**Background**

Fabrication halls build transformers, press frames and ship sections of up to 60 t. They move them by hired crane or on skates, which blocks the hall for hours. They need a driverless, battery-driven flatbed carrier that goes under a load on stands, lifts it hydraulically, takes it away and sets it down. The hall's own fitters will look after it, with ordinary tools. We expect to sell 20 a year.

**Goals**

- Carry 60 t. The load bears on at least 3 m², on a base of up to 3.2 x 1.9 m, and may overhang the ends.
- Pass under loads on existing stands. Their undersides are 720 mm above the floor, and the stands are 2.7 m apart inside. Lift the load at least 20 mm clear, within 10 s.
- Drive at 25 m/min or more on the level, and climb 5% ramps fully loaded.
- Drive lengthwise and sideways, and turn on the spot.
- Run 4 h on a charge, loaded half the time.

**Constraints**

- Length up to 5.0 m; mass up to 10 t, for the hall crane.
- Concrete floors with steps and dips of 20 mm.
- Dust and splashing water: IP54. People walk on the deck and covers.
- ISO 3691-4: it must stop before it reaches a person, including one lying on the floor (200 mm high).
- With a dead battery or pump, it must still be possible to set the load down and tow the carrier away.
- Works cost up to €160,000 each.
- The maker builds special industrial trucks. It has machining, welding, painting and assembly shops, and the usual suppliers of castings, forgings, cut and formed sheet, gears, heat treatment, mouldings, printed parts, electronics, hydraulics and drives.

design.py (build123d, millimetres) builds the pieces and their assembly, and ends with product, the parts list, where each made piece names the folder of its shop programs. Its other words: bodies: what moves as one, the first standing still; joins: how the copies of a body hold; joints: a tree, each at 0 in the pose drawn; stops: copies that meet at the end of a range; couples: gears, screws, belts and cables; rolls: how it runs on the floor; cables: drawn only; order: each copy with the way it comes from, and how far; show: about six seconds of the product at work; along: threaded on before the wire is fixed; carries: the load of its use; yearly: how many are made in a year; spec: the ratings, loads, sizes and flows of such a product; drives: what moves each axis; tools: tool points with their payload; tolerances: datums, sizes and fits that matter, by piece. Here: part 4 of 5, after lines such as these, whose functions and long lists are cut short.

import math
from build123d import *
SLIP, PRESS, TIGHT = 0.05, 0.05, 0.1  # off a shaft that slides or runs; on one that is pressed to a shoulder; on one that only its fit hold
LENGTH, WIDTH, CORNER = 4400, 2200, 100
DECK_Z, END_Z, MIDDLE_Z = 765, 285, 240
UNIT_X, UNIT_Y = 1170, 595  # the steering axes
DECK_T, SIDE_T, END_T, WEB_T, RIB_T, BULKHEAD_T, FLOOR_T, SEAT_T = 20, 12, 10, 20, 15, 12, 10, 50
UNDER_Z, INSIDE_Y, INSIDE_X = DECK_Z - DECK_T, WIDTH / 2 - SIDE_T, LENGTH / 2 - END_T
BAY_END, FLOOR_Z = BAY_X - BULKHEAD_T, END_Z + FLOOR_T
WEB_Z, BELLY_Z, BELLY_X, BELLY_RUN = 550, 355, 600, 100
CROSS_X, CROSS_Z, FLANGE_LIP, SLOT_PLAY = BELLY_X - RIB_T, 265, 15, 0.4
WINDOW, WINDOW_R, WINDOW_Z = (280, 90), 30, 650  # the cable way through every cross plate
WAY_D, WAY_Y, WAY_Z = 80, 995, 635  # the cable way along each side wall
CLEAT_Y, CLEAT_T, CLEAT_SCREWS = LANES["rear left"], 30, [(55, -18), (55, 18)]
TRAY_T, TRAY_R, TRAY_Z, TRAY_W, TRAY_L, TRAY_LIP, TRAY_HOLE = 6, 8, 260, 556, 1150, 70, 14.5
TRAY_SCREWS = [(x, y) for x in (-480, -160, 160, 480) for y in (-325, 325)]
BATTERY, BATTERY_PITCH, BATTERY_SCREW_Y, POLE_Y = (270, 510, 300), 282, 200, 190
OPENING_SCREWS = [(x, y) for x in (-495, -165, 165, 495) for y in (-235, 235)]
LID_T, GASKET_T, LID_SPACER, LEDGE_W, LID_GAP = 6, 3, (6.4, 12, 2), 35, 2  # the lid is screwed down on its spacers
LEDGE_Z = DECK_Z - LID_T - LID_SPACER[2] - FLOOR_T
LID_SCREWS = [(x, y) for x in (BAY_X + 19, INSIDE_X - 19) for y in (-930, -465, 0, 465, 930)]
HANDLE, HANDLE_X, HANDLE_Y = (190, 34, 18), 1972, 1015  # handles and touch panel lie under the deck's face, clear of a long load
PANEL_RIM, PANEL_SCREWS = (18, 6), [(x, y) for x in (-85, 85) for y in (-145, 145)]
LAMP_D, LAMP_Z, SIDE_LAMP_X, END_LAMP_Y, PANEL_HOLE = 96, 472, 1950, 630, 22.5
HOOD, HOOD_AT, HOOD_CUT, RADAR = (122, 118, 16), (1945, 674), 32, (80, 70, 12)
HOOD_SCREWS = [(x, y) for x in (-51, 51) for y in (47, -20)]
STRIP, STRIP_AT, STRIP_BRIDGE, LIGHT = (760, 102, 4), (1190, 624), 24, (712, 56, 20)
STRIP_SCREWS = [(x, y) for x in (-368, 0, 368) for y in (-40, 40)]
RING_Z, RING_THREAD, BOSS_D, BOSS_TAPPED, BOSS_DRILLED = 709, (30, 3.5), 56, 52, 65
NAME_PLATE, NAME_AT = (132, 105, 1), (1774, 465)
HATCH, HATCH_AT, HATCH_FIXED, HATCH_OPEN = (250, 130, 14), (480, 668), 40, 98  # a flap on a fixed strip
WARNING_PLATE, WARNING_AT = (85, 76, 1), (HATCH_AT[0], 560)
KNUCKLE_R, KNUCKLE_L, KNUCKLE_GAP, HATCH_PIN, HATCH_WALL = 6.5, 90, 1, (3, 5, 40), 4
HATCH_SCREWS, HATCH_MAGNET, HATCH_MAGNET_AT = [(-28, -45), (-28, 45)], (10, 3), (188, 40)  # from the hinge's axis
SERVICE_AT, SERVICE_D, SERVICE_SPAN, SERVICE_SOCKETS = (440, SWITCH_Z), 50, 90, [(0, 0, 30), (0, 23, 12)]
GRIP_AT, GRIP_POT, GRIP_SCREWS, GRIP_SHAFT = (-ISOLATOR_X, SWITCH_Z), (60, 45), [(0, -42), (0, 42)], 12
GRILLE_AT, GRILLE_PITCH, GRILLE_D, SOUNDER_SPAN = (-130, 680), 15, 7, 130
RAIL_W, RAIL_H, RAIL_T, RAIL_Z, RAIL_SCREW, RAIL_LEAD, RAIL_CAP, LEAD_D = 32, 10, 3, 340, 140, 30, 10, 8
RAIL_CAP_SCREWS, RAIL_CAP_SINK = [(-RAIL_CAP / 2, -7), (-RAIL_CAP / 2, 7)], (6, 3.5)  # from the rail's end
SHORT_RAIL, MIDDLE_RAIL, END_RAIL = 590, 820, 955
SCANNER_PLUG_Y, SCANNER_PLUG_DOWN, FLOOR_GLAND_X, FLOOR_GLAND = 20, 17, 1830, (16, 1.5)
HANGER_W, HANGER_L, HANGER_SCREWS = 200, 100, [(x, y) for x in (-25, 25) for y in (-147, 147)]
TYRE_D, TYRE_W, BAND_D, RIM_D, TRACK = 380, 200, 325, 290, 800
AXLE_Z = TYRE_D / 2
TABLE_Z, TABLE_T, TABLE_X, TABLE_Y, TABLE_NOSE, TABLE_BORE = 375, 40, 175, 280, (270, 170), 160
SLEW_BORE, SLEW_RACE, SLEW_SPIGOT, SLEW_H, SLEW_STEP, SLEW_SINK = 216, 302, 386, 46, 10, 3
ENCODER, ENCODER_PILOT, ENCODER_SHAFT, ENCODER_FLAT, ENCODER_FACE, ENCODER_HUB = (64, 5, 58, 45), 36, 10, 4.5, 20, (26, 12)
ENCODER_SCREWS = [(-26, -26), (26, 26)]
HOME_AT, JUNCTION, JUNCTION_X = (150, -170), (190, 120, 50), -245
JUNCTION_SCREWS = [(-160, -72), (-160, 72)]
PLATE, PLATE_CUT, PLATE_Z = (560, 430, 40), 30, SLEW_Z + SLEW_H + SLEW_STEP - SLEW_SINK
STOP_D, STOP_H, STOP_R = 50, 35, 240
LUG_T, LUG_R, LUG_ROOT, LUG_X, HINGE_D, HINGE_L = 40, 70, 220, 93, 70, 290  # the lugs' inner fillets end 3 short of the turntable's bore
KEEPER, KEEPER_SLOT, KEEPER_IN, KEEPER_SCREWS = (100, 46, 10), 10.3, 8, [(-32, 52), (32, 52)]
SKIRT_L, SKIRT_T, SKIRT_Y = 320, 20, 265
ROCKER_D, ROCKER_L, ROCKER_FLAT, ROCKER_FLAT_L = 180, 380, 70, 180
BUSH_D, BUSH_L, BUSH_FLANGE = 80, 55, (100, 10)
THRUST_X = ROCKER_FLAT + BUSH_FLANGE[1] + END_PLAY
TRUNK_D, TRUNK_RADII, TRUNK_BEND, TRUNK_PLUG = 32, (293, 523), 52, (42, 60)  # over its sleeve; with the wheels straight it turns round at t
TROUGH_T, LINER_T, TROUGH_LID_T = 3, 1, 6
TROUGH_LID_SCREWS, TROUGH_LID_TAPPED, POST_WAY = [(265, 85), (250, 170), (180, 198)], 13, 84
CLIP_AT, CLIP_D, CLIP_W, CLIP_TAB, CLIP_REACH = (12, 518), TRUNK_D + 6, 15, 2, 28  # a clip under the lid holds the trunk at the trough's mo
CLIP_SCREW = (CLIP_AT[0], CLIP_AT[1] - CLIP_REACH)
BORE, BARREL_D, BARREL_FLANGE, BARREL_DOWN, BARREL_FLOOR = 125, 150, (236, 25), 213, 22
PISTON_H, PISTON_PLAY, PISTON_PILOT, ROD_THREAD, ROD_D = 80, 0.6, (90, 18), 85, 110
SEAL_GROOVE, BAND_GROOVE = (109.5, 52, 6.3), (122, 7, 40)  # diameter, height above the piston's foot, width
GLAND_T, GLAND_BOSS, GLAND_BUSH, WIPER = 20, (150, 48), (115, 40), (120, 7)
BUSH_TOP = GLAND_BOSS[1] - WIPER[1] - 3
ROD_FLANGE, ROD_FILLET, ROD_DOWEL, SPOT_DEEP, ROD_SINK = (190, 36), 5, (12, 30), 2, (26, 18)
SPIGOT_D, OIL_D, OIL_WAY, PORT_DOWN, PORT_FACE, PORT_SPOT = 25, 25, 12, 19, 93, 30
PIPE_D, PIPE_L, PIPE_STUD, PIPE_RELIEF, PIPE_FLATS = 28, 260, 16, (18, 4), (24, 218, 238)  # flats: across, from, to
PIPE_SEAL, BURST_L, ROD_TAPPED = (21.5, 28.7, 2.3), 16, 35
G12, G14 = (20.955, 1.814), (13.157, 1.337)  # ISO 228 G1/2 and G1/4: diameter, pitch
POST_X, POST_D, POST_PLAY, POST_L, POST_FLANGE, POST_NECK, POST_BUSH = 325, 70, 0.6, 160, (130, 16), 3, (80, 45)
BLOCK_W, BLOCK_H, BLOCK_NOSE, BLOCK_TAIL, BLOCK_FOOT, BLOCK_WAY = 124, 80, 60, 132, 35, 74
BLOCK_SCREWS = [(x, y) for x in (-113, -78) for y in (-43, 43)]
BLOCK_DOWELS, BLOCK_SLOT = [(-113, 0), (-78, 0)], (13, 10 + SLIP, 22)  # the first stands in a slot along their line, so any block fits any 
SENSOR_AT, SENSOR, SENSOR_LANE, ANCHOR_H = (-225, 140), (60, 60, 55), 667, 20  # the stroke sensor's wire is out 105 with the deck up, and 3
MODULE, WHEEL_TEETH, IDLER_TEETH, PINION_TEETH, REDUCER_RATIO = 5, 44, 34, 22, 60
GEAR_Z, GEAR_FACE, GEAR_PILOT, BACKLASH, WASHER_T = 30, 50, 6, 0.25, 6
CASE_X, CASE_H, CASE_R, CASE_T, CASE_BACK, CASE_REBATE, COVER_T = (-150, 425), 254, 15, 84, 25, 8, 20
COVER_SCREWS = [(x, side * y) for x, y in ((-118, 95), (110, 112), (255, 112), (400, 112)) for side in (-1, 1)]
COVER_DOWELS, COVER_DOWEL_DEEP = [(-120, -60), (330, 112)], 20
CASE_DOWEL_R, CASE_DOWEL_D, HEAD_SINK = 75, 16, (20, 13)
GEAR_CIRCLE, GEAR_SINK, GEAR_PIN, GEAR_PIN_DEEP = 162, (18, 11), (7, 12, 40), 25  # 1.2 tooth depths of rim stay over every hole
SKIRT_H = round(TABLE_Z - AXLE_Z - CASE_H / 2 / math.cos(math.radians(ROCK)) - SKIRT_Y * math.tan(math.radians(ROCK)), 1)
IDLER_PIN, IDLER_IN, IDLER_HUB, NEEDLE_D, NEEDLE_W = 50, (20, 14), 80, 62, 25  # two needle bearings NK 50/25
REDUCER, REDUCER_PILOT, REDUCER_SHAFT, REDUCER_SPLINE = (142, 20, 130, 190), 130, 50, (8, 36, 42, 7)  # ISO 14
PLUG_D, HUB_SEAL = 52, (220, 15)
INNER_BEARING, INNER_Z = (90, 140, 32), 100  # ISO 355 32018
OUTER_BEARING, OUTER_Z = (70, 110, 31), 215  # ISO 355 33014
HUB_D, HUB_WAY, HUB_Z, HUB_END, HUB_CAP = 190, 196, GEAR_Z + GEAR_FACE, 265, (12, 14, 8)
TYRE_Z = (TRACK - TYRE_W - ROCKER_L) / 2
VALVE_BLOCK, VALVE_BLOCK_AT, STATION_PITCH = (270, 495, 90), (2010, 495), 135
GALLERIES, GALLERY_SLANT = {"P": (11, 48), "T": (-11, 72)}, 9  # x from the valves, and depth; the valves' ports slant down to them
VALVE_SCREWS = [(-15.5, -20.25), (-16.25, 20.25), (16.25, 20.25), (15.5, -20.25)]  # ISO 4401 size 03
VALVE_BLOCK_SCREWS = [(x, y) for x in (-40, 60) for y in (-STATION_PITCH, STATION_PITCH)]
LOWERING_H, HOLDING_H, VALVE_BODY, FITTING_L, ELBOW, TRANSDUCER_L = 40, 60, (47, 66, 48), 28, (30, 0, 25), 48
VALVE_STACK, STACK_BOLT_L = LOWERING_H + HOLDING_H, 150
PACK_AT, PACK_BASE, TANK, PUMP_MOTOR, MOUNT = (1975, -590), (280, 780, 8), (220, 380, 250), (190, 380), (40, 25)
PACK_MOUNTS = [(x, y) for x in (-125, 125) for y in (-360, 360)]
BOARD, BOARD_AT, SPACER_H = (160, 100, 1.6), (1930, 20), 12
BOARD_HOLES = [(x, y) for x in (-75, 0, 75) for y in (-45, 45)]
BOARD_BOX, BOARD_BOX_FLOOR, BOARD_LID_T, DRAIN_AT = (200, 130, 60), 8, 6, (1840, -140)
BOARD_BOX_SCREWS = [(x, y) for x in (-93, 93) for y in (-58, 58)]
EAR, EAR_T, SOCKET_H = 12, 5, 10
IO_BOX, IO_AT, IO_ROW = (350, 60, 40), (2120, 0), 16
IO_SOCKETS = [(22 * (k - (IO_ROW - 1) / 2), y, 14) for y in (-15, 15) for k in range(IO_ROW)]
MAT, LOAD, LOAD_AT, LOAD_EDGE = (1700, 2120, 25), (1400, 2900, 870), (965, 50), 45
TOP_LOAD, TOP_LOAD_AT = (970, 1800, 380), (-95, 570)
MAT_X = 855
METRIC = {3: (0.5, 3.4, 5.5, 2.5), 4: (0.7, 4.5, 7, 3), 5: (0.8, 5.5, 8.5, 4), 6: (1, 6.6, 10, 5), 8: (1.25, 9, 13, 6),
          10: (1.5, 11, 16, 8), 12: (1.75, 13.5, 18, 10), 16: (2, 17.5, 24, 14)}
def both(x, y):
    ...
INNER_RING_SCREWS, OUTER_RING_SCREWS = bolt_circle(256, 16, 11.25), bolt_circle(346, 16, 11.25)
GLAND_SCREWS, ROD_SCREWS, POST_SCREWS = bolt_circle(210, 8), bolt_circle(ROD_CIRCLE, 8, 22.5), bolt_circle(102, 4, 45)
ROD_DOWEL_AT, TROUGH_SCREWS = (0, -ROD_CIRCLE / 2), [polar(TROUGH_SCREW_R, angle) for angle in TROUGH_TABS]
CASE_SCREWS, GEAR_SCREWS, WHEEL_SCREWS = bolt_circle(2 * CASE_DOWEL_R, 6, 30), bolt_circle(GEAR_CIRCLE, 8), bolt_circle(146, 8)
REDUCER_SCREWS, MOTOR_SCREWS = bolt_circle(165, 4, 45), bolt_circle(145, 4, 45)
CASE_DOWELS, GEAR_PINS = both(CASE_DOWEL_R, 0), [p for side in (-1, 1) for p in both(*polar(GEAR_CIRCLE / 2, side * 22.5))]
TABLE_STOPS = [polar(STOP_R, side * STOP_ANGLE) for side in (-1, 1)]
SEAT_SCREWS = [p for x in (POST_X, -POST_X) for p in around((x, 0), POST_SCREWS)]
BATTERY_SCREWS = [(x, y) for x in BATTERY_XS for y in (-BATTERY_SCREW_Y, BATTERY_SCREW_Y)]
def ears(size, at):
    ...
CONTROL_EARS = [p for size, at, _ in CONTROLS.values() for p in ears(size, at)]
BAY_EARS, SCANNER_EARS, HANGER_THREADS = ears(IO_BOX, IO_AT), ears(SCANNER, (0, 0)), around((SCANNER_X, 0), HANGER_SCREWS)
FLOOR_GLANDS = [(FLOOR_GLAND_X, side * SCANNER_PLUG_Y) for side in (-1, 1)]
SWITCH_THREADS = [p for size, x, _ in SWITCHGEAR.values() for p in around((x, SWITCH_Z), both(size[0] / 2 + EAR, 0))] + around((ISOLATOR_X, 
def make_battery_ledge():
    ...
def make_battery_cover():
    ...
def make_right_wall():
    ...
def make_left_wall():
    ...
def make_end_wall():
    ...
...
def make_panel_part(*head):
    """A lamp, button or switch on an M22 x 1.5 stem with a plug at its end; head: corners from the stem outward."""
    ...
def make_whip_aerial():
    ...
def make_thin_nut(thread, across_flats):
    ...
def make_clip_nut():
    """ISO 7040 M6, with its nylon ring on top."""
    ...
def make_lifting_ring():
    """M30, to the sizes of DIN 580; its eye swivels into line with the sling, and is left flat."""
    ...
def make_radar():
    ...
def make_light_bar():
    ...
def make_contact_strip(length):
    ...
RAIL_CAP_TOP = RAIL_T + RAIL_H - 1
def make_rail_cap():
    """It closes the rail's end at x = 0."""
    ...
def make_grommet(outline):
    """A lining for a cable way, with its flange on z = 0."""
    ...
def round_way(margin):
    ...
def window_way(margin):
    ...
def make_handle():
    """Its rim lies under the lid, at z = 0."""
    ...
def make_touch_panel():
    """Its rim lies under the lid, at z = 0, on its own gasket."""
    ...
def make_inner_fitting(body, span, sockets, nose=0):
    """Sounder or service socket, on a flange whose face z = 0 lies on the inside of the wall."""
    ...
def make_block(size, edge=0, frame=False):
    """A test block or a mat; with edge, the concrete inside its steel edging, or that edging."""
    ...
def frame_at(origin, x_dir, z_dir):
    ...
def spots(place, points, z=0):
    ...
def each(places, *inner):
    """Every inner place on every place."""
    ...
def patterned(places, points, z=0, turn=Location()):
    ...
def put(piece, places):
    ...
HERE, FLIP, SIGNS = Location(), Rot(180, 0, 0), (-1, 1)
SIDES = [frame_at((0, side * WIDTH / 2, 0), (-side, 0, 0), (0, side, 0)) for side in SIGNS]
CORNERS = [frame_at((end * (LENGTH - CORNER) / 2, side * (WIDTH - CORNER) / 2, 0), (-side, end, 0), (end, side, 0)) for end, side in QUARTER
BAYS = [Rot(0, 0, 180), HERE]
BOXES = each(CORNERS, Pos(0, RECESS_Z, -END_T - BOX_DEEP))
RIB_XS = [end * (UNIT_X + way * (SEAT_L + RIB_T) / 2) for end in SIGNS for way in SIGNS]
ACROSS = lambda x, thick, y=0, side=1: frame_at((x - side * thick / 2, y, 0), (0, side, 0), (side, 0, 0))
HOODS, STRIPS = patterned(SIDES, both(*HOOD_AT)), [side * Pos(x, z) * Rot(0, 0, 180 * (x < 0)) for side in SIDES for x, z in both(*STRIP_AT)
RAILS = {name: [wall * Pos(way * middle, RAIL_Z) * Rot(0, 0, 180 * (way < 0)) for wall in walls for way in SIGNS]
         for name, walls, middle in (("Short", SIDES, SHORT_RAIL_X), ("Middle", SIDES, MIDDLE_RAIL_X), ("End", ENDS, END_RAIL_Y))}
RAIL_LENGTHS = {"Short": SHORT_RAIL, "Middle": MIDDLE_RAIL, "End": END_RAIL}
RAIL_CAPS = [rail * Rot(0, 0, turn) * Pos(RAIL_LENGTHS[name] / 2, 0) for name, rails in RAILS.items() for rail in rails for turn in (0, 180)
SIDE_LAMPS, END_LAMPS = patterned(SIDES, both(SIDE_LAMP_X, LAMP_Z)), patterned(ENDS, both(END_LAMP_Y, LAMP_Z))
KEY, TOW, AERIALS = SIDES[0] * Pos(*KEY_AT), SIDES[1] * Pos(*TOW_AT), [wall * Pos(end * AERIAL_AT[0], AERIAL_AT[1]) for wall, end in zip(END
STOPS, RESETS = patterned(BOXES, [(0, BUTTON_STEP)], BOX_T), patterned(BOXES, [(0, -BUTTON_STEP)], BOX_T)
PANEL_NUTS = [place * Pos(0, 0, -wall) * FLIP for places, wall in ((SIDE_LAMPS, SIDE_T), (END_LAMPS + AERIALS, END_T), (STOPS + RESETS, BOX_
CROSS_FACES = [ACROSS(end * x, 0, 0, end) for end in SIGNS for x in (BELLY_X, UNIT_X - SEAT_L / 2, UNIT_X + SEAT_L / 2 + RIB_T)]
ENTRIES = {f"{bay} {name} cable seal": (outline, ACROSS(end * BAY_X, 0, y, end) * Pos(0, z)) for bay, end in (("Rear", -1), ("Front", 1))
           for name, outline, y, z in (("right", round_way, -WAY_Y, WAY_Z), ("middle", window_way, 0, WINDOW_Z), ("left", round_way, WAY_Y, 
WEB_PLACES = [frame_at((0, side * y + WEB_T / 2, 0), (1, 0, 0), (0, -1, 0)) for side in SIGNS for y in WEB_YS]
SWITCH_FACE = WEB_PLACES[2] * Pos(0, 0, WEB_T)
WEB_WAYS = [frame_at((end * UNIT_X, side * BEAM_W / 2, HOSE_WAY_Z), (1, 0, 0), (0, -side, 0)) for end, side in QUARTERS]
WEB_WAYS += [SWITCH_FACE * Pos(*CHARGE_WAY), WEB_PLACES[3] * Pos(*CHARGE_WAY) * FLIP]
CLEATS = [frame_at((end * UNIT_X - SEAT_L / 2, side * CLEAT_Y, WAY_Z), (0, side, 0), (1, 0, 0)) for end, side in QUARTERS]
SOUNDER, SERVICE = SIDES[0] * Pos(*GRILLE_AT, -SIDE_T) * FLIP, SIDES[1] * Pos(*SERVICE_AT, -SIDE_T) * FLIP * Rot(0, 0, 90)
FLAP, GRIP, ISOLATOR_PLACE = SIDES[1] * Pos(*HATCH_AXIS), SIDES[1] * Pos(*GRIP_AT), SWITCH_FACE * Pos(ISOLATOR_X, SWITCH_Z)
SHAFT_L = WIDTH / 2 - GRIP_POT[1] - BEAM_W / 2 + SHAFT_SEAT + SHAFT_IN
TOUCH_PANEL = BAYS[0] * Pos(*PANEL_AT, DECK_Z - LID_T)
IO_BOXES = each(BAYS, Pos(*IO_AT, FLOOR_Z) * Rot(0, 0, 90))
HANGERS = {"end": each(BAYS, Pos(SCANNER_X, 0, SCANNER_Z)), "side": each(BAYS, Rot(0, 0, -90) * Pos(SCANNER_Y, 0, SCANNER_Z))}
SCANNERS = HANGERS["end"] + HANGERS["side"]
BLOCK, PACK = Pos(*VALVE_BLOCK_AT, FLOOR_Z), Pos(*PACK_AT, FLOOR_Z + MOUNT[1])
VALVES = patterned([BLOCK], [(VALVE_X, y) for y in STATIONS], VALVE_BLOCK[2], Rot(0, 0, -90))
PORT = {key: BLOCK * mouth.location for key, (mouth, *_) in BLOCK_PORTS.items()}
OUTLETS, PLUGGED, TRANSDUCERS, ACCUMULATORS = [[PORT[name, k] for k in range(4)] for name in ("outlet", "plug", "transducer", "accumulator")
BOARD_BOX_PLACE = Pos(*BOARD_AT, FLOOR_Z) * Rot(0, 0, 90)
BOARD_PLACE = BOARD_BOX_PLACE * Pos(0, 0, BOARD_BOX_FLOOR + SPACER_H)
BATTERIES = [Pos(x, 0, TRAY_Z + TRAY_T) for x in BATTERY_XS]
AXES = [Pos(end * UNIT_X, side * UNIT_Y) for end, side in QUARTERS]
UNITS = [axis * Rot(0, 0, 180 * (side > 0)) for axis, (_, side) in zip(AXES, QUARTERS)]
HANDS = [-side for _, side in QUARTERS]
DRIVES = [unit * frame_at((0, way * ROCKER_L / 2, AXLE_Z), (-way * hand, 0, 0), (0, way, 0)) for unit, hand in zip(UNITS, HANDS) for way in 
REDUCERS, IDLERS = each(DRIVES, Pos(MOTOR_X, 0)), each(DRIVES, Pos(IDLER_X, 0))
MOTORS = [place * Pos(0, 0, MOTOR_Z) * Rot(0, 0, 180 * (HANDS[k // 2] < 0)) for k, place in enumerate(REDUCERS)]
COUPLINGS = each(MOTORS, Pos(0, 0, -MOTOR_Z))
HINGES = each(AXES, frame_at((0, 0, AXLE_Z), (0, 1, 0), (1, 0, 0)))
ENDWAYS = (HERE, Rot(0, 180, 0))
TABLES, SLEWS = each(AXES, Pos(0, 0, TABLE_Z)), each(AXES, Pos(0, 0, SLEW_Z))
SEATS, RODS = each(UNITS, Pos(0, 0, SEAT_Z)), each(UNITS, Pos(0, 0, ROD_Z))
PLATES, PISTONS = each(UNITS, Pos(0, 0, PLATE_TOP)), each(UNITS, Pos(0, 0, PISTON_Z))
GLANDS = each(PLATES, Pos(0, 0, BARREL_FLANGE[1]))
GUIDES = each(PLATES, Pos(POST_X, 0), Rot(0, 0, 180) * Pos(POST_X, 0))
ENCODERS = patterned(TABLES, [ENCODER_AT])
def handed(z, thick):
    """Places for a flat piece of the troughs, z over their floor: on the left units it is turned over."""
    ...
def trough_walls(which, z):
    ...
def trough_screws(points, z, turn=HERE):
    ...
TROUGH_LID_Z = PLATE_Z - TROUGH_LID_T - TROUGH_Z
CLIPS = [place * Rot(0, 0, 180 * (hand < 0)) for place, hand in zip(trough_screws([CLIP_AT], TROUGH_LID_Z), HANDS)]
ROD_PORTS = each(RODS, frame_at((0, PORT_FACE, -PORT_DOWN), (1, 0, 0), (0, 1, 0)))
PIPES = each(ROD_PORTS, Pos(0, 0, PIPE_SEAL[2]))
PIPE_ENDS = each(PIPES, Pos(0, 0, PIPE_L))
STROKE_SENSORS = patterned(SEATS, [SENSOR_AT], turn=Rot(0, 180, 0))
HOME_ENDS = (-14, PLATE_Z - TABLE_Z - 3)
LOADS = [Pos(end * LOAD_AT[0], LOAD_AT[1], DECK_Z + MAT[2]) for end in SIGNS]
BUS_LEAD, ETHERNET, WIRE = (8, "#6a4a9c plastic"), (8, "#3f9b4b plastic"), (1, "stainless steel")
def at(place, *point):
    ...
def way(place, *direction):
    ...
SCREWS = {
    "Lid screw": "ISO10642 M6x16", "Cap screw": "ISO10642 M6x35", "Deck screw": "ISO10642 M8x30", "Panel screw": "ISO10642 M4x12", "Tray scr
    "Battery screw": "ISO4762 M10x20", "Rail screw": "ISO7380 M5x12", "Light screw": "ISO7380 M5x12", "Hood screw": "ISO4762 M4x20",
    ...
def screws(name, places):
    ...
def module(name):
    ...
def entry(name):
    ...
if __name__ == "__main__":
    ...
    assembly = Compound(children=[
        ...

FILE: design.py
        Pos(0, 0, UNDER_Z - FLOOR_T) * make_battery_ledge(),  # Battery ledge-1
        SIDES[0] * Pos(0, 0, -SIDE_T) * make_right_wall(),  # Right wall-1
        SIDES[1] * Pos(0, 0, -SIDE_T) * make_left_wall(),  # Left wall-1
        *put(make_end_wall(), [ACROSS(end * (LENGTH - END_T) / 2, END_T) for end in SIGNS]),  # End wall
        *put(make_corner_plate(), each(CORNERS, Rot(0, 180, 0))),  # Corner plate
        *put(make_stop_box(), BOXES),  # Stop box
        *put(make_beam_web(), WEB_PLACES[:2] + WEB_PLACES[3:]),  # Beam web
        WEB_PLACES[2] * make_switch_web(),  # Switch web-1
        *put(make_beam_flange(), each(BAYS, Pos(0, UNIT_Y, BELLY_Z - RIB_T))),  # Beam flange
        *put(make_cross_member(), [ACROSS(end * (CROSS_X + RIB_T / 2), RIB_T) for end in SIGNS]),  # Cross member
        *put(make_bulkhead(), [ACROSS(end * (BAY_END + BULKHEAD_T / 2), BULKHEAD_T) for end in SIGNS]),  # Bulkhead
        *put(make_diaphragm(), [ACROSS(x, RIB_T, side * UNIT_Y) for side in SIGNS for x in [*RIB_XS, 0]]),  # Diaphragm
        *put(make_channel_diaphragm(), [ACROSS(x, RIB_T) for x in RIB_XS]),  # Channel diaphragm
        *put(make_outrigger(), [ACROSS(x, RIB_T, 0, side) for side in SIGNS for x in RIB_XS]),  # Outrigger
        *put(make_cylinder_seat(), SEATS),  # Cylinder seat
        *put(make_ring_boss(), patterned(SIDES, both(UNIT_X, RING_Z))),  # Ring boss
        BAYS[0] * Pos(0, 0, END_Z) * make_control_floor(),  # Control floor-1
        BAYS[1] * Pos(0, 0, END_Z) * make_pump_floor(),  # Pump floor-1
        *put(make_ledge(), each(BAYS, Pos(0, 0, LEDGE_Z))),  # Ledge
        *put(make_grommet(round_way), patterned(CROSS_FACES, both(WAY_Y, WAY_Z)) + WEB_WAYS),  # Grommet
        *put(make_grommet(window_way), patterned(CROSS_FACES, [(0, WINDOW_Z)])),  # Window grommet
        *put(make_cleat(), CLEATS),  # Trunk cleat
        *screws("Cleat screw", patterned(CLEATS, CLEAT_SCREWS, CLEAT_T)),  # Cleat screw
        entry("Rear right cable seal"),  # Rear right cable seal-1
        entry("Rear middle cable seal"),  # Rear middle cable seal-1
        entry("Rear left cable seal"),  # Rear left cable seal-1
        entry("Front right cable seal"),  # Front right cable seal-1
        entry("Front middle cable seal"),  # Front middle cable seal-1
        entry("Front left cable seal"),  # Front left cable seal-1
        *put(make_ring(*LID_SPACER), patterned(BAYS, LID_SCREWS, LEDGE_Z + FLOOR_T)),  # Lid spacer
        *put(make_lid_gasket(), each(BAYS, Pos(0, 0, LEDGE_Z + FLOOR_T))),  # Lid gasket
        BAYS[0] * Pos(0, 0, DECK_Z - LID_T) * make_control_lid(),  # Control lid-1
        BAYS[1] * Pos(0, 0, DECK_Z - LID_T) * make_pump_lid(),  # Pump lid-1
        *screws("Lid screw", patterned(BAYS, LID_SCREWS, DECK_Z)),  # Lid screw
        *put(make_handle(), patterned(BAYS, [(HANDLE_X, -HANDLE_Y), (HANDLE_X, HANDLE_Y)], DECK_Z - LID_T)),  # Handle
        TOUCH_PANEL * make_touch_panel(),  # Touch panel-1

        *screws("Panel screw", spots(TOUCH_PANEL, PANEL_SCREWS, LID_T)),  # Panel screw
        *put(make_deck_cap(), each(UNITS, Pos(0, 0, UNDER_Z))),  # Deck cap
        *screws("Cap screw", each(UNITS, Pos(0, 0, DECK_Z))),  # Cap screw
        Pos(0, 0, UNDER_Z) * make_battery_cover(),  # Battery cover-1
        *screws("Deck screw", spots(HERE, OPENING_SCREWS, DECK_Z)),  # Deck screw

        *put(make_short_rail(), RAILS["Short"]),  # Short rail
        *put(make_middle_rail(), RAILS["Middle"]),  # Middle rail
        *put(make_end_rail(), RAILS["End"]),  # End rail
        *screws("Rail screw", [p for name, rails in RAILS.items() for p in patterned(rails, rail_holes(RAIL_LENGTHS[name])[0], RAIL_T)]),  # Rail screw
        *put(make_contact_strip(SHORT_RAIL), RAILS["Short"]),  # Short edge switch
        *put(make_contact_strip(MIDDLE_RAIL), RAILS["Middle"]),  # Middle edge switch
        *put(make_contact_strip(END_RAIL), RAILS["End"]),  # End edge switch
        *put(make_rail_cap(), RAIL_CAPS),  # Rail cap
        *screws("Rail cap screw", patterned(RAIL_CAPS, RAIL_CAP_SCREWS, RAIL_CAP_TOP - RAIL_CAP_SINK[1])),  # Rail cap screw
        *put(make_light_frame(), STRIPS),  # Light frame
        *put(make_light_bar(), STRIPS),  # Light bar
        *screws("Light screw", patterned(STRIPS, STRIP_SCREWS, STRIP[2])),  # Light screw
        *put(make_radar(), HOODS),  # Obstacle sensor
        *put(make_sensor_hood(), HOODS),  # Sensor hood
        *screws("Hood screw", patterned(HOODS, HOOD_SCREWS, HOOD[2] - 4)),  # Hood screw
        *put(make_end_hanger(), HANGERS["end"]),  # End hanger
        *put(make_side_hanger(), HANGERS["side"]),  # Side hanger
        *screws("Hanger screw", [p for which, places in HANGERS.items() for p in patterned(places, HANGER_SCREWS, HANGER_H[which] - TRAY_T, FLIP)]),  # Hanger screw
        *put(make_scanner(), SCANNERS),  # Laser scanner
        *screws("Scanner screw", patterned(SCANNERS, SCANNER_EARS, -EAR_T, FLIP)),  # Scanner screw
        *put(make_screw_in(FLOOR_GLAND[0], 20, 5, (18, 18), BUS_LEAD[0]), patterned(BAYS, FLOOR_GLANDS, END_Z, FLIP)),  # Cable gland
        *put(make_panel_part((LAMP_D, 0), (LAMP_D, 3), (LAMP_D - 12, 7), (0, 9)), SIDE_LAMPS + END_LAMPS),  # Lamp
        *put(make_panel_part((30, 0), (30, 10), (24, 10), (24, 18), (40, 18), (40, 27), (30, 33), (0, 34)), STOPS),  # Stop button
        *put(make_panel_part((29, 0), (29, 9, 1), (22, 9), (22, 12, 1), (0, 12)), RESETS),  # Reset button
        KEY * make_panel_part((29, 0), (29, 5, 2), (12, 5), (12, 3), (0, 3)),  # Key switch-1
        TOW * make_panel_part((27, 0), (27, 8, 1), (16, 8), (16, -10), (0, -10)),  # Tow socket-1
        AERIALS[0] * make_panel_part((26, 0), (26, 10, 4), (0, 10)),  # Stub aerial-1
        AERIALS[1] * make_whip_aerial(),  # Whip aerial-1
        *put(make_thin_nut(22, 30), PANEL_NUTS),  # Panel nut
        *put(make_lifting_ring(), patterned(SIDES, both(UNIT_X, RING_Z))),  # Lifting ring
        *put(make_name_plate(), [wall * Pos(side * NAME_AT[0], NAME_AT[1]) for wall, side in zip(SIDES, SIGNS)]),  # Name plate
        SIDES[1] * Pos(*WARNING_AT) * make_warning_plate(),  # Warning plate-1
        FLAP * make_hatch_hinge(),  # Hatch hinge-1
        FLAP * make_hatch(),  # Hatch-1
        *put(make_spring_pin(HATCH_PIN), [FLAP * KNUCKLE.offset(z).location for z in (-HATCH[1] / 2, HATCH[1] / 2 - HATCH_PIN[2])]),  # Hatch pin
        FLAP * Pos(*HATCH_MAGNET_AT) * make_ring(0, *HATCH_MAGNET),  # Hatch magnet-1
        *screws("Hatch screw", spots(FLAP, HATCH_SCREWS, HATCH[2] - 6)),  # Hatch screw
        GRIP * make_isolator_handle(),  # Isolator handle-1
        *screws("Grip screw", spots(GRIP, GRIP_SCREWS, 2)),  # Grip screw
        ISOLATOR_PLACE * Pos(0, 0, SHAFT_SEAT - SHAFT_L) * make_block((GRIP_SHAFT, GRIP_SHAFT, SHAFT_L)),  # Isolator shaft-1
        *screws("Shaft screw", [ISOLATOR_PLACE * SHAFT_FLAT.offset(8).location]),  # Shaft screw
        SOUNDER * make_inner_fitting(110, SOUNDER_SPAN, [(0, 0, 26)]),  # Sounder-1
        SERVICE * make_inner_fitting(64, SERVICE_SPAN, SERVICE_SOCKETS, SERVICE_D),  # Charging socket-1
        *screws("Inner screw", spots(SOUNDER, both(SOUNDER_SPAN / 2, 0), 4) + spots(SERVICE, both(SERVICE_SPAN / 2, 0), 4)),  # Inner screw

        Pos(0, 0, TRAY_Z) * make_battery_tray(),  # Battery tray-1
        *screws("Tray screw", patterned([HERE], TRAY_SCREWS, TRAY_Z + TRAY_H - TRAY_T, FLIP)),  # Tray screw
        *put(make_battery(), BATTERIES),  # Battery
        *screws("Battery screw", patterned([HERE], BATTERY_SCREWS, TRAY_Z, FLIP)),  # Battery screw
        module("Radio receiver"),  # Radio receiver-1
        module("Controller"),  # Controller-1
        module("Network switch"),  # Network switch-1
        module("Safety controller"),  # Safety controller-1
        module("Brake relay"),  # Brake relay-1
        module("Valve relay"),  # Valve relay-1
        module("Fuse block"),  # Fuse block-1
        module("Plus contactor"),  # Plus contactor-1
        module("Minus contactor"),  # Minus contactor-1
        module("Converter"),  # Converter-1
        *put(make_module(IO_BOX, IO_SOCKETS), IO_BOXES),  # Safety IO box
        *screws("Module screw", spots(HERE, [(-x, y) for x, y in CONTROL_EARS] + ears(BOARD_BOX, BOARD_AT), FLOOR_Z + EAR_T) + patterned(BAYS, ears(IO_BOX, IO_AT), FLOOR_Z + EAR_T)),  # Module screw
        module("Main fuse"),  # Main fuse-1
        module("Charge contactor"),  # Charge contactor-1
        module("Battery manager"),  # Battery manager-1
        ISOLATOR_PLACE * make_isolator(),  # Isolator-1
        *screws("Switch screw", spots(SWITCH_FACE, SWITCH_THREADS, EAR_T)),  # Switch screw
        BOARD_BOX_PLACE * make_board_box(),  # Board box-1
        BOARD_BOX_PLACE * Pos(0, 0, BOARD_BOX[2]) * make_board_lid(),  # Board lid-1
        *screws("Box screw", spots(BOARD_BOX_PLACE, BOARD_BOX_SCREWS, BOARD_BOX[2] + BOARD_LID_T)),  # Box screw
        *put(make_board_spacer(), spots(BOARD_BOX_PLACE, BOARD_HOLES, BOARD_BOX_FLOOR)),  # Board spacer
        BOARD_PLACE * make_valve_board(),  # Valve board-1
        *screws("Board screw", spots(BOARD_PLACE, BOARD_HOLES, BOARD[2])),  # Board screw
        *put(make_pack_mount(), spots(PACK, PACK_MOUNTS, -MOUNT[1])),  # Pack mount
        PACK * make_pump_and_tank(),  # Pump and tank-1
        PACK * make_pump_motor(),  # Pump motor-1
        *screws("Pump screw", spots(PACK * PUMP_FACE.location, PUMP_SCREWS, PUMP_FLANGE)),  # Pump screw
        *screws("Pack screw", spots(PACK, PACK_MOUNTS, PACK_BASE[2])),  # Pack screw
        BLOCK * make_valve_block(),  # Valve block-1
        *screws("Block screw", spots(BLOCK, VALVE_BLOCK_SCREWS, VALVE_BLOCK[2])),  # Block screw
        *put(make_lowering_valve(), VALVES),  # Lowering valve
        *put(make_holding_valve(), each(VALVES, Pos(0, 0, LOWERING_H))),  # Holding valve
        *put(make_lift_valve(), each(VALVES, Pos(0, 0, VALVE_STACK))),  # Lift valve
        *put(make_screw(f"ISO4762 M5x{STACK_BOLT_L}"), patterned(VALVES, VALVE_SCREWS, VALVE_STACK + VALVE_BODY[2] - 8)),  # Valve screw
        *put(make_accumulator(), ACCUMULATORS),  # Accumulator
        *put(make_screw_in(G14[0], 22, 12, (20, TRANSDUCER_L - 12)), TRANSDUCERS + [PORT["supply", 0]]),  # Pressure transducer
        *put(make_screw_in(G12[0], 27, 10, (20, FITTING_L - 10), 10), PIPE_ENDS + [PORT[name, 0] for name in GALLERIES]),  # Hose fitting
        *put(make_elbow(), OUTLETS),  # Elbow fitting
        *put(make_port_plug(G12[0]), [PORT[name, end] for end in SIGNS for name in GALLERIES] + PLUGGED),  # Port plug
        Pos(*DRAIN_AT, END_Z) * FLIP * make_port_plug(G14[0]),  # Small plug-1

        *put(make_piston_rod(), RODS),  # Piston rod
        *screws("Rod screw", patterned(SEATS, ROD_SCREWS, SEAT_T - ROD_SINK[1])),  # Rod screw
        *put(make_ring(0, *ROD_DOWEL, 1), patterned(RODS, [ROD_DOWEL_AT], -ROD_DOWEL[1] / 2)),  # Rod dowel
        *put(make_ring(8, G12[0], BURST_L, 0.8), each(ROD_PORTS, Pos(0, 0, -PORT_DEEP - BURST_L))),  # Burst valve
        *put(make_ring(*PIPE_SEAL), ROD_PORTS),  # Pipe seal
        *put(make_port_pipe(), PIPES),  # Port pipe
        *put(make_o_ring(), each(RODS, Pos(0, 0, ROD_GROOVE[1] + ROD_GROOVE[2] / 2))),  # Rod O-ring
        *put(make_piston(), PISTONS),  # Piston
        *put(make_ring(SEAL_GROOVE[0], BORE + 2, SEAL_GROOVE[2] - 1.2), each(PISTONS, Pos(0, 0, SEAL_GROOVE[1] + 0.6))),  # Piston seal
        *put(make_ring(BAND_GROOVE[0], BORE - SLIP, BAND_GROOVE[2] - 0.2), each(PISTONS, Pos(0, 0, BAND_GROOVE[1] + 0.1))),  # Wear band
        *put(make_guide_post(), patterned(RODS, POSTS)),  # Guide post
        *screws("Post screw", patterned(RODS, SEAT_SCREWS, -POST_FLANGE[1], FLIP)),  # Post screw
        *put(make_stroke_sensor(), STROKE_SENSORS),  # Stroke sensor
        *screws("Sensor screw", patterned(SEATS, SENSOR_SCREWS, -EAR_T, FLIP)),  # Sensor screw

        *put(make_lift_plate(), each(UNITS, Pos(0, 0, PLATE_Z))),  # Lift plate
        *put(make_barrel(), PLATES),  # Barrel
        *put(make_gland(), GLANDS),  # Gland
        *put(make_ring(ROD_D, *GLAND_BUSH, 0.5), each(GLANDS, Pos(0, 0, BUSH_TOP - GLAND_BUSH[1]))),  # Gland bush
        *put(make_lip_seal(ROD_D - SLIP, *WIPER), each(GLANDS, Pos(0, 0, GLAND_BOSS[1]) * FLIP)),  # Wiper
        *put(make_screw_in(8, 10, 8), each(PLATES, BARREL_VENT.location)),  # Breather
        *screws("Gland screw", patterned(GLANDS, GLAND_SCREWS, GLAND_T)),  # Gland screw
        *put(make_guide_block(), GUIDES),  # Guide block
        *put(make_ring(POST_D, *POST_BUSH, 1), each(GUIDES, Pos(0, 0, BLOCK_H - POST_BUSH[1]))),  # Guide bush
        *screws("Guide screw", patterned(GUIDES, BLOCK_SCREWS, BLOCK_FOOT)),  # Guide screw
        *put(make_ring(0, 10, 40, 1), patterned(GUIDES, BLOCK_DOWELS, -20)),  # Guide dowel
        *put(make_wire_anchor(), patterned(PLATES, [SENSOR_AT])),  # Wire anchor
        *put(make_trough_lid(), handed(TROUGH_LID_Z, TROUGH_LID_T)),  # Trough lid
        *put(make_outer_trough_wall(), trough_walls("outer", -LINER_T)),  # Outer trough wall
        *put(make_trough_tray(), handed(-LINER_T - TROUGH_T, TROUGH_T)),  # Trough tray
        *put(make_trough_liner(), handed(-LINER_T, LINER_T)),  # Trough liner
        *screws("Trough lid screw", trough_screws(TROUGH_LID_SCREWS, TROUGH_LID_Z, FLIP)),  # Trough lid screw
        *put(make_trunk_clip(), CLIPS),  # Trunk clip
        *screws("Clip screw", trough_screws([CLIP_SCREW], TROUGH_LID_Z + TROUGH_LID_T)),  # Clip screw
        *put(make_clip_nut(), trough_screws([CLIP_SCREW], TROUGH_LID_Z - CLIP_TAB, FLIP)),  # Clip nut
        *put(make_stop_boss(), patterned(TABLES, TABLE_STOPS, TABLE_T) + patterned(AXES, [(-STOP_R, 0)], PLATE_Z - STOP_H)),  # Stop boss
        *put(make_ring_gear(), SLEWS),  # Ring gear
        *screws("Ring gear screw", patterned(PLATES, OUTER_RING_SCREWS)),  # Ring gear screw

        *put(make_slewing_ring(), SLEWS),  # Slewing ring
        *screws("Slewing screw", patterned(SLEWS, INNER_RING_SCREWS, SLEW_H - SLEW_STEP)),  # Slewing screw
        *put(make_turntable(), TABLES),  # Turntable
        *put(make_hinge_lug(), each(each(HINGES, *ENDWAYS), Pos(0, 0, LUG_X))),  # Hinge lug
        *put(make_thrust_ring(), each(each(HINGES, *ENDWAYS), Pos(0, 0, THRUST_X))),  # Thrust ring
        *put(make_skirt(), each(TABLES, *[frame_at((0, side * SKIRT_Y, -SKIRT_H / 2), (side, 0, 0), (0, -side, 0)) for side in SIGNS])),  # Skirt
        *put(make_hinge_shaft(), HINGES),  # Hinge shaft
        *put(make_keeper(), each(HINGES, Pos(0, 0, LUG_X + LUG_T))),  # Keeper
        *screws("Keeper screw", patterned(HINGES, KEEPER_SCREWS, LUG_X + LUG_T + KEEPER[2])),  # Keeper screw
        *put(make_trough_floor(), handed(-TROUGH_T, TROUGH_T)),  # Trough floor
        *put(make_inner_trough_wall(), trough_walls("inner", 0)),  # Inner trough wall
        *screws("Trough screw", trough_screws(TROUGH_SCREWS, 0)),  # Trough screw
        *put(make_encoder(), ENCODERS),  # Steering encoder
        *put(make_encoder_shaft(), ENCODERS),  # Encoder shaft
        *put(make_encoder_pinion(), each(ENCODERS, Pos(0, 0, ENCODER_GEAR_Z))),  # Encoder pinion
        *screws("Set screw", each(ENCODERS, Pos(0, 0, ENCODER_GEAR_Z) * SET_SCREW_FACE.offset(ENCODER_FLAT + 8 - ENCODER_HUB[0] / 2).location)),  # Set screw
        *screws("Encoder screw", patterned(ENCODERS, ENCODER_SCREWS, -ENCODER[1], FLIP)),  # Encoder screw
        *put(make_ring(0, 12, HOME_ENDS[1] - HOME_ENDS[0], 0.5), patterned(TABLES, [HOME_AT], HOME_ENDS[0])),  # Home sensor
        *put(make_thin_nut(12, 18), patterned(TABLES, [HOME_AT], -6)),  # Sensor nut
        *put(make_junction_box(), TABLES),  # Junction box
        *screws("Junction screw", patterned(TABLES, JUNCTION_SCREWS, -EAR_T, FLIP)),  # Junction screw
        *put(make_trunk_plug(), [table * Pos(-TRUNK_RADII[0], 0) * Rot(0, 0, 180 * (hand < 0)) for table, hand in zip(TABLES, HANDS)]),  # Trunk plug

        *put(make_rocker_beam(), each(UNITS, frame_at((0, 0, AXLE_Z), (1, 0, 0), (0, 1, 0)))),  # Rocker beam
        *put(make_turned((HINGE_D, -BUSH_L), (BUSH_D, -BUSH_L, 1), (BUSH_D, 0), (BUSH_FLANGE[0], 0), BUSH_FLANGE, (HINGE_D, BUSH_FLANGE[1], 1)), each(each(HINGES, *ENDWAYS), Pos(0, 0, ROCKER_FLAT))),  # Rocker bush
        *put(make_spindle(), DRIVES),  # Spindle
        *put(make_gear_case(), DRIVES),  # Gear case

        *screws("Case screw", patterned(DRIVES, CASE_SCREWS, CASE_BACK - HEAD_SINK[1])),  # Case screw
        *put(make_ring(0, CASE_DOWEL_D, 40, 1.6), patterned(DRIVES, CASE_DOWELS, -20)),  # Case dowel
        *put(make_case_cover(), each(DRIVES, Pos(0, 0, CASE_T))),  # Case cover
        *screws("Cover screw", patterned(DRIVES, COVER_SCREWS, CASE_T + COVER_T)),  # Cover screw
        *put(make_ring(0, 10, 30, 1), patterned(DRIVES, COVER_DOWELS, CASE_T - 15)),  # Cover dowel
        *put(make_lip_seal(HUB_D, *HUB_SEAL), each(DRIVES, Pos(0, 0, CASE_T))),  # Hub seal
        *put(make_turned((PLUG_D - 5, -7), (PLUG_D, -7, 0.8), (PLUG_D, 0), (0, 0), (0, -1.5), (PLUG_D - 5, -1.5)), each(REDUCERS, Pos(0, 0, CASE_T + COVER_T))),  # Case plug
        *put(make_idler_pin(), IDLERS),  # Idler pin
        *put(make_idler(), each(IDLERS, Pos(0, 0, GEAR_Z) * Rot(0, 0, 180 / IDLER_TEETH))),  # Idler
        *put(make_ring(IDLER_PIN, NEEDLE_D, NEEDLE_W, 0.5), each(IDLERS, Pos(0, 0, GEAR_Z - 1), Pos(0, 0, HUB_Z + 1 - NEEDLE_W))),  # Idler bearing
        *put(make_reducer_case(), COUPLINGS),  # Reducer case
        *put(make_reducer_output(), REDUCERS),  # Reducer output
        *put(make_reducer_input(), COUPLINGS),  # Reducer input
        *screws("Clamp screw", each(COUPLINGS, CLAMP_SEAT.location)),  # Clamp screw
        *put(make_turned((0, -6), (CLAMP_WAY_D, -6, 0.5), (CLAMP_WAY_D, 0), (0, 0)), each(COUPLINGS, CLAMP_WAY.location)),  # Reducer plug
        *screws("Reducer screw", patterned(REDUCERS, REDUCER_SCREWS, CASE_BACK - HEAD_SINK[1])),  # Reducer screw
        *put(make_drive_pinion(), each(REDUCERS, Pos(0, 0, GEAR_Z))),  # Drive pinion
        *put(make_pinion_washer(), each(REDUCERS, Pos(0, 0, HUB_Z))),  # Pinion washer
        *screws("Pinion screw", each(REDUCERS, Pos(0, 0, HUB_Z + WASHER_T))),  # Pinion screw
        *put(make_motor_stator(), MOTORS),  # Motor stator
        *put(make_motor_rotor(), MOTORS),  # Motor rotor
        *put(make_motor_brake(), MOTORS),  # Motor brake
        *put(make_motor_encoder(), MOTORS),  # Motor encoder
        *screws("Motor screw", patterned(MOTORS, MOTOR_SCREWS, -14, FLIP)),  # Motor screw
        *put(make_taper_ring(INNER_BEARING, cup=False), each(DRIVES, Pos(0, 0, INNER_Z))),  # Inner bearing cone
        *put(make_taper_ring(INNER_BEARING, cup=True), each(DRIVES, Pos(0, 0, INNER_Z))),  # Inner bearing cup
        *put(make_taper_ring(OUTER_BEARING, cup=False), each(DRIVES, Pos(0, 0, NUT_Z) * FLIP)),  # Outer bearing cone
        *put(make_taper_ring(OUTER_BEARING, cup=True), each(DRIVES, Pos(0, 0, NUT_Z) * FLIP)),  # Outer bearing cup
        *put(make_locknut(), each(DRIVES, Pos(0, 0, NUT_Z))),  # Locknut
        *put(make_hub(), DRIVES),  # Hub
        *put(make_wheel_gear(), each(DRIVES, Pos(0, 0, GEAR_Z))),  # Wheel gear
        *screws("Gear screw", patterned(DRIVES, GEAR_SCREWS, GEAR_Z + GEAR_SINK[1], FLIP)),  # Gear screw
        *put(make_spring_pin(GEAR_PIN), patterned(DRIVES, GEAR_PINS, HUB_Z - GEAR_PIN[2] / 2)),  # Gear pin
        *put(make_wheel_centre(), DRIVES),  # Wheel centre
        *put(make_ring(RIM_D, BAND_D, TYRE_W), each(DRIVES, Pos(0, 0, TYRE_Z))),  # Tyre band
        *put(make_tyre(), each(DRIVES, Pos(0, 0, TYRE_Z))),  # Tyre
        *screws("Wheel screw", patterned(DRIVES, WHEEL_SCREWS, WEB_FACE)),  # Wheel screw
        *put(make_hub_cap(), each(DRIVES, Pos(0, 0, WEB_FACE))),  # Hub cap

        *put(make_block(MAT), [Pos(end * MAT_X, 0, DECK_Z) for end in SIGNS]),  # Load mat
        *put(make_block(LOAD, LOAD_EDGE), LOADS),  # Test block
        *put(make_block(LOAD, LOAD_EDGE, frame=True), LOADS),  # Block edging
        Pos(*TOP_LOAD_AT, DECK_Z + MAT[2] + LOAD[2]) * make_block(TOP_LOAD),  # Top block-1
    ])


# ---- The product

YELLOW, BLACK, S355 = "#f2cf1d paint", "black paint", "structural steel S355"
FOUR = range(4)


def made(material, finish, *names, **more):
    return {name: {"folder": name.lower().replace(" ", "_"), "material": material, "finish": finish, **more} for name in names}


def bought(what, finish, grams, **more):
    return {"bought": what, "finish": finish, "grams": grams, **more}


def thread(size, z0, z1, points=((0, 0),), male=False):
    d, pitch = size if isinstance(size, tuple) else (size, METRIC[size][0])
    return [{"male": male, "d": d, "pitch": pitch, "from": [x, y, z0], "to": [x, y, z1]} for x, y in points]


def stud(size):
    return thread(size, 0, -0.6 * (size[0] if isinstance(size, tuple) else size), male=True)


def of(name, k, count=1):
    """The copies of a piece that belong to the k-th unit or wheel, which has count of them."""
    return [f"{name}-{k * count + n + 1}" for n in range(count)]


def kit(k, *pieces):
    return [copy for piece in pieces for copy in (of(piece, k) if isinstance(piece, str) else of(piece[0], k, piece[1]))]


def every(name, count):
    return of(name, 0, count)


def step(copies, place=HERE, direction=(0, 0, 1), travel=100, **more):
    return {"put": [copies] if isinstance(copies, str) else copies, "from": way(place, *direction), "travel": travel, **more}


def from_bay(copies, wall):
    """Nuts come down into the open bay, and then on to their stems."""
    return step(copies, path=[way(wall, 0, 0, -50), [0, 0, 400]])


def joined(kind, firsts, seconds):
    """Each of seconds to the one of firsts that it belongs to."""
    return [[firsts[k * len(firsts) // len(seconds)], copy, kind] for k, copy in enumerate(seconds)]


M22 = thread((22, 1.5), 0, -28, male=True)
MOTOR = "servo motor 96 V 4.4 kW 3000 rpm 14 N m, 130 frame, with built-in driver, safe torque off, 20 N m spring brake and 1000-line encoder"
REDUCER_UNIT = "planetary reducer 60:1, three stages, 142 frame, 1500 N m peak, splined output on taper rollers"
SLEWING_UNIT = "sealed crossed-roller slewing bearing 216 x 408 x 56 with outer gear, module 4, 100 teeth"
TYRE_UNIT = "hard polyurethane press-on tyre 380 x 200 x 290, 125 kN at 2 km/h"
ENCODER_UNIT, LOAD_UNIT = "absolute multiturn encoder 58 mm, 24 V, CAN, on a bearing unit with a flatted shaft", "concrete test block 8.5 t with steel edging"

PIECES = {
    **made(S355, YELLOW, "Deck", "Right wall", "Left wall", "End wall", "Corner plate", "Beam web", "Switch web", "Beam flange", "Cross member", "Bulkhead",
           "Diaphragm", "Channel diaphragm", "Outrigger", "Cylinder seat", "Ring boss", "Control floor", "Pump floor", "Ledge", "Control lid", "Pump lid", "Deck cap",
           "Battery ledge", "Battery cover", "Lift plate", "Guide block", "Hinge lug", "Skirt", "Stop boss", "Gear case", "Case cover"),
    **made(S355, YELLOW, "Turntable", threads=thread((12, 1), 0, TABLE_T, [HOME_AT])),
    **made("mild steel S235", YELLOW, "Stop box"),
    **made("mild steel S235", BLACK, "Battery tray", "Trough floor", "Inner trough wall", "Outer trough wall"),
    **made("PA12", "#19b592 plastic", "Hatch", "Hatch hinge"),
    **made(S355, "zinc steel", "Keeper", "Pinion washer", "Valve block"),
    **made(S355, BLACK, "Barrel", "Gland", "Wheel centre", "Hub cap"),
    **made("steel C45", YELLOW, "Rocker beam"),
    **made("steel C45", "blackened steel", "Hub"),
    **made("steel C45", "chrome", "Guide post"),
    **made("alloy steel 42CrMo4", "chrome", "Piston rod", threads=thread((ROD_THREAD, 2), ROD_NECK - 4, ROD_TIP, male=True) + [
        {"male": False, "d": G12[0], "pitch": G12[1], "from": [0, PORT_FACE, -PORT_DOWN], "to": [0, PORT_FACE - ROD_TAPPED, -PORT_DOWN]}]),
    **made("steel C45", "steel", "Piston", threads=thread((ROD_THREAD, 2), 0, PISTON_H - PISTON_PILOT[1])),
    **made("alloy steel 42CrMo4", "steel", "Spindle", "Hinge shaft"),
    **made("case-hardening steel 16MnCr5", "steel", "Wheel gear", "Idler", "Idler pin", "Drive pinion"),
    **made("acetal (POM)", "white plastic", "Encoder pinion"),
    **made("aluminium 6063-T6", "aluminium", "Short rail", "Middle rail", "End rail"),
    **made("aluminium 5052-H32", "aluminium", "Name plate"),
    **made("acrylic", "#ead9d0 plastic", "Light frame"),
    **made("PA12", "#1d2624 plastic", "Sensor hood"),
    **made("foam", "black rubber", "Lid gasket"),
    **made("FR4", "green plastic", "Valve board"),
    **made("mild steel S235", BLACK, "Trough lid", "Trough tray", "End hanger", "Side hanger"),
    **made("PET", "white plastic", "Trough liner"),
    **made("steel C45", "steel", "Thrust ring"),
    **made("steel C45", "zinc steel", "Port pipe", threads=thread(G12, -PIPE_RELIEF[1], -PIPE_STUD, male=True) + thread(G12, PIPE_L, PIPE_L - PORT_DEEP)),
    **made("aluminium 5052-H32", "aluminium", "Warning plate"),
    **{name: {"bought": size} for name, size in SCREWS.items()},
    **{name: {"bought": SCREWS[name], "finish": YELLOW} for name in ("Cover screw", "Cap screw", "Deck screw")},
    **{name: {"bought": SCREWS[name], "finish": "blackened steel"} for name in ("Wheel screw", "Rail screw", "Rail cap screw", "Hood screw")},
    **{name: {"bought": "ISO2338 " + size} for name, size in (("Guide dowel", "10x40"), ("Case dowel", "16x40"), ("Cover dowel", "10x30"), ("Rod dowel", "12x30"))},
    "Hatch magnet": {"bought": "MAGNET 10x3"},
    "Gear pin": bought("slotted spring pin 12 x 40, heavy", "blackened steel", 22),
    "Hatch pin": bought("slotted spring pin 5 x 40, heavy", "stainless steel", 4),
    "Sensor nut": {"bought": "ISO4035 M12x1"},
    "Lid spacer": bought("spacer ring 6.4 x 12 x 2", "zinc steel", 1),
    **{name: bought(f"split cable entry, IP54, with inserts for the {name.lower().removesuffix(' cable seal')} way", "black rubber", 350 if outline is window_way else 80, material="rubber NBR")
       for name, (outline, _) in ENTRIES.items()},
    "Rod O-ring": {"bought": "ORING 84x3.5", "material": "rubber NBR"},
    "Grommet": bought("rubber cable grommet 80", "black rubber", 15, material="rubber NBR"),
    "Window grommet": bought("rubber edge protector, closed to 280 x 90", "black rubber", 45, material="rubber NBR"),
    "Trunk cleat": bought(f"cable cleat with rubber insert for a {TRUNK_D} mm bundle", "black plastic", 90, material="PA6-GF30"),
    "Trunk clip": bought(f"rubber-lined cable clamp DIN 3016, {TRUNK_D} x {CLIP_W}", "zinc steel", 25),
    "Clip nut": {"bought": "ISO7040 M6"},
    "Trunk plug": bought("angled plug 120 V 250 A with signal contacts and cable grip, M40, IP67", "black plastic", 300, threads=thread(PLUG_THREAD, 0, -12, male=True)),
    "Rail cap": bought("end cap for a 32 mm edge rail", "grey plastic", 2, material="PVC"),
    "Handle": bought("flush pull handle 190 x 34", "black plastic", 45, material="PA6"),
    "Touch panel": bought("touch panel 10 inch, 24 V 8 W, IP65", "#b4b6bb plastic", 1100, threads=thread(4, 0, -PANEL_RIM[1], PANEL_SCREWS)),
    **{f"{name} edge switch": bought(f"safety edge contact strip 22 x 9 x {length - 2 * RAIL_CAP - 1}, 24 V, 8k2", "#dfe2e4 plastic", length // 6, material="PVC") for name, length in RAIL_LENGTHS.items()},
    "Light bar": bought("LED status light bar 24 V 10 W, IP65", "#b3c1d1 plastic", 600, material="PC"),
    "Obstacle sensor": bought("safety radar sensor 24 V 3 W, 0.5 to 3 m", "black plastic", 150),
    "Laser scanner": bought("safety laser scanner 24 V 5 W, 270 degrees, 3 m guarded fields switched by inputs, with contour data on Ethernet, IP65", "#2a2d33 plastic", 700),
    "Cable gland": bought("cable gland M16 x 1.5 with seal, IP68", "brass", 25, threads=stud(FLOOR_GLAND)),
    "Lamp": bought("green LED lamp 96 mm, 24 V 3 W, M22 stem", "#d6ffd0 plastic", 110, threads=M22),
    "Stop button": bought("emergency stop button 40 mm, two NC contacts 24 V 2 A, M22", "#d3222a plastic", 70, threads=M22),
    "Reset button": bought("push button 24 V 2 A, M22", "black plastic", 40, threads=M22),
    "Key switch": bought("key switch off, on and start, 24 V 2 A, M22", "#b89a3c paint", 60, threads=M22),
    "Tow socket": bought("two-pole panel socket 24 V 16 A, M22, IP67", "black plastic", 40, threads=M22),
    "Stub aerial": bought("WLAN stub aerial, M22", "black plastic", 40, threads=M22),
    "Whip aerial": bought("433 MHz whip aerial, M22", "black plastic", 50, threads=M22),
    "Panel nut": bought("panel nut M22 x 1.5", "zinc steel", 15, threads=thread((22, 1.5), 0, 6)),
    "Lifting ring": bought("swivelling high-tensile eye bolt M30, 4.5 t across its axis", "zinc steel", 1660, threads=thread(RING_THREAD, 0, -45, male=True)),
    "Sounder": bought("warning sounder 24 V 5 W", "black plastic", 350),
    "Charging socket": bought("charging socket 120 V 125 A with pilot and 24 V auxiliary contacts, IP65", "grey plastic", 400),
    "Battery": bought("LiFePO4 battery module 25.6 V 400 Ah, 600 A and 1200 A for 10 s, with cell protection, thermistor and covered poles, IP65", "#3f9b4b plastic", 85000, threads=thread(10, 0, 20, [(0, -BATTERY_SCREW_Y), (0, BATTERY_SCREW_Y)])),
    "Radio receiver": bought("radio remote receiver with CAN and two-channel safe stop output, 24 V 4 W", "#e07b1a plastic", 600),
    "Controller": bought("vehicle controller with CAN, Ethernet, WLAN and two-axis tilt sensor to 0.1 degrees, 24 V 15 W", "#59616b plastic", 2200),
    "Network switch": bought("Ethernet switch 100 Mbit/s with five M12 ports, 24 V 3 W, IP67", "#59616b plastic", 400),
    "Safety controller": bought("two-channel safety controller 24 V 6 W, PL d", "#e8c512 plastic", 700),
    "Brake relay": bought("safety relay, coil 24 V, four make and two break contacts, force-guided, 24 V 16 A", "#e8c512 plastic", 450),
    "Valve relay": bought("safety relay, coil 24 V, two force-guided contacts 24 V 8 A", "#e8c512 plastic", 400),
    "Fuse block": bought("DC distribution block 120 V 1000 A with five 200 A branch fuses, eight fused 24 V outlets of 2 to 15 A, precharge and CAN hub", "#3a3d42 plastic", 5500),
    "Plus contactor": bought("DC contactor 120 V 1000 A, coil 24 V", "black plastic", 1700),
    "Minus contactor": bought("DC contactor 120 V 1000 A, coil 24 V, with mirror contact", "black plastic", 1720),
    "Main fuse": bought("fuse 150 V 800 A in covered holder, IP65", "white plastic", 900),
    "Charge contactor": bought("two-pole DC contactor 120 V 150 A, coil 24 V, with pilot input, IP65", "black plastic", 900),
    "Battery manager": bought("battery management master 24 V 3 W with 1000 A shunt, CAN, second supply input from the charger, two enable contacts and a low-charge contact, IP65", "#59616b plastic", 1400),
    "Isolator": bought("two-pole battery isolator switch 120 V 1000 A, with outlets fused at 125 A and 16 A, IP65", "#3a3d42 plastic", 4200, threads=[
        {"male": False, "d": 4, "pitch": 0.7, "from": at(SHAFT_FLAT.location, 0, 0, SHAFT_TAPPED), "to": at(SHAFT_FLAT.location, 0, 0, 0)}]),
    "Isolator handle": bought("recessed rotary handle for a padlock, IP65", "#c0281e plastic", 180),
    "Isolator shaft": bought(f"square extension shaft 12 x {SHAFT_L:.0f}", "zinc steel", 930),
    "Converter": bought("DC-DC converter 96 V to 24 V, 40 A, 960 W, with enable inputs", "aluminium", 2600),
    "Safety IO box": bought("safety I/O box 24 V 8 A, 31 keyed M12 sockets and an L-coded 16 A supply plug, IP67", "#e8c512 plastic", 1050),
    "Board box": bought("die-cast box 200 x 130 x 60, IP67", "grey paint", 900, threads=thread(3, BOARD_BOX_FLOOR, BOARD_BOX_FLOOR - 6.5, BOARD_HOLES) + thread(4, BOARD_BOX[2], BOARD_BOX[2] - 14, BOARD_BOX_SCREWS)),
    "Board lid": bought("clear box cover 200 x 130 with gasket and 14 sealed cable entries, IP67", "clear", 220, material="PC"),
    "Board spacer": bought("hexagon spacer M3 x 12, male-female", "brass", 2, threads=thread(3, 0, -6, male=True) + thread(3, SPACER_H, SPACER_H - 7)),
    "Pack mount": bought("rubber mount 40 x 25, M8 stud and M8 socket", "black rubber", 70, threads=thread(8, 0, -10, male=True) + thread(8, MOUNT[1], MOUNT[1] - 12)),
    "Pump and tank": bought("gear pump 30 L/min 200 bar on a 20 L tank, with filter and relief valve", "#2f5fa8 paint", 51000, threads=[
        {"male": False, "d": 10, "pitch": 1.5, "from": at(PUMP_FACE.location, x, y, 0), "to": at(PUMP_FACE.location, x, y, -25)} for x, y in PUMP_SCREWS]),
    "Pump motor": bought("pump motor 96 V 12 kW with built-in inverter, CAN and safe torque off", "#59616b paint", 46000),
    "Lowering valve": bought("sandwich needle valve A to T with hand knob, leak-free, ISO 4401-03, 200 bar", "zinc steel", 1100),
    "Holding valve": bought("sandwich pilot check and relief valve, ISO 4401-03, 200 bar", "zinc steel", 2000),
    "Lift valve": bought("proportional directional valve, ISO 4401-03, two coils 24 V 0.8 A", "#2a2d33 paint", 2000),
    "Valve screw": bought(f"socket-head stacking bolt M5 x {STACK_BOLT_L}, class 12.9, from the valve maker's bolt kit", "blackened steel", 24,
                          threads=thread(5, 22 - STACK_BOLT_L, -STACK_BOLT_L, male=True)),
    "Accumulator": bought("diaphragm accumulator 0.75 L 250 bar, precharged to 90, on a normally closed seat valve 24 V 0.8 A with manual override, G1/2", BLACK, 4500, threads=stud(G12)),
    "Pressure transducer": bought("pressure transducer 250 bar, 24 V, G1/4", "stainless steel", 90, threads=stud(G14)),
    "Hose fitting": bought("straight hose fitting G1/2 with seal", "zinc steel", 90, threads=stud(G12)),
    "Elbow fitting": bought("adjustable elbow hose fitting G1/2 with seal", "zinc steel", 170, threads=stud(G12)),
    "Port plug": bought("plug G1/2 with seal", "zinc steel", 40, threads=stud(G12)),
    "Small plug": bought("plug G1/4 with seal", "zinc steel", 15, threads=stud(G14)),
    "Burst valve": bought("hose burst valve insert G1/2, shuts at 25 L/min", "steel", 35, threads=thread(G12, 0, BURST_L, male=True)),
    "Pipe seal": bought("bonded seal G1/2, 21.5 x 28.7 x 2.3", "zinc steel", 4),
    "Breather": bought("sintered breather M8", "brass", 7, threads=stud(8)),
    "Piston seal": bought("polyurethane piston seal 125 x 109.5", "#1f7f5c plastic", 20, material="TPU"),
    "Wear band": bought("fabric-phenolic guide strip 40 x 1.5, cut to a 125 bore", "#8a5a2b plastic", 30, material="phenolic laminate", flexible=True),
    "Wiper": bought("rod wiper 110 x 120 x 7", "black rubber", 24, material="rubber NBR"),
    "Gland bush": bought("maintenance-free PTFE-lined steel bush 110 x 115 x 40, for dry running to 140 MPa", "steel", 270),
    "Guide bush": bought("graphite bronze bush 70 x 80 x 45", "bronze", 440, material="phosphor bronze"),
    "Rocker bush": bought("flanged graphite bronze bush 70 x 80 x 65", "bronze", 860, material="phosphor bronze"),
    "Idler bearing": bought("needle roller bearing NK 50/25, 50 x 62 x 25", "steel", 160),
    "Stroke sensor": bought("draw-wire stroke sensor 150 mm, two channels, 24 V, IP67", "aluminium", 400),
    "Wire anchor": bought("eye anchor M6 for a draw wire", "stainless steel", 10, threads=thread(6, 0, -10, male=True)),
    "Home sensor": bought("photoelectric sensor M12 x 1, 24 V", "stainless steel", 45, threads=thread((12, 1), 0, HOME_ENDS[1] - HOME_ENDS[0], male=True)),
    "Junction box": bought("junction box 120 V 250 A with keyed sockets, IP65", "grey paint", 1400, threads=thread(PLUG_THREAD, 0, -15, [(-TRUNK_RADII[0], 0)])),
    "Ring gear": bought(SLEWING_UNIT, "blackened steel", 15000, threads=thread(16, SLEW_H + SLEW_STEP, SLEW_H + SLEW_STEP - 36, OUTER_RING_SCREWS)),
    "Slewing ring": bought(SLEWING_UNIT, "steel", 11500),
    "Steering encoder": bought(ENCODER_UNIT, "aluminium", 330),
    "Encoder shaft": bought(ENCODER_UNIT, "stainless steel", 100),
    "Reducer case": bought(REDUCER_UNIT, BLACK, 16000, threads=thread(12, 0, -REDUCER[1], REDUCER_SCREWS) + thread(8, MOTOR_Z, MOTOR_Z + 25, MOTOR_SCREWS)),
    "Reducer output": bought(REDUCER_UNIT, "steel", 2400, threads=thread(12, HUB_Z - 1, HUB_Z - 29)),
    "Reducer input": bought(REDUCER_UNIT, "steel", 1100, threads=[
        {"male": False, "d": 5, "pitch": 0.8, "from": at(CLAMP_SEAT.location, 0, 0, -6), "to": at(CLAMP_SEAT.location, 0, 0, -21)}]),
    "Reducer plug": bought("sealing plug 10 x 6", "black rubber", 1, material="rubber NBR"),
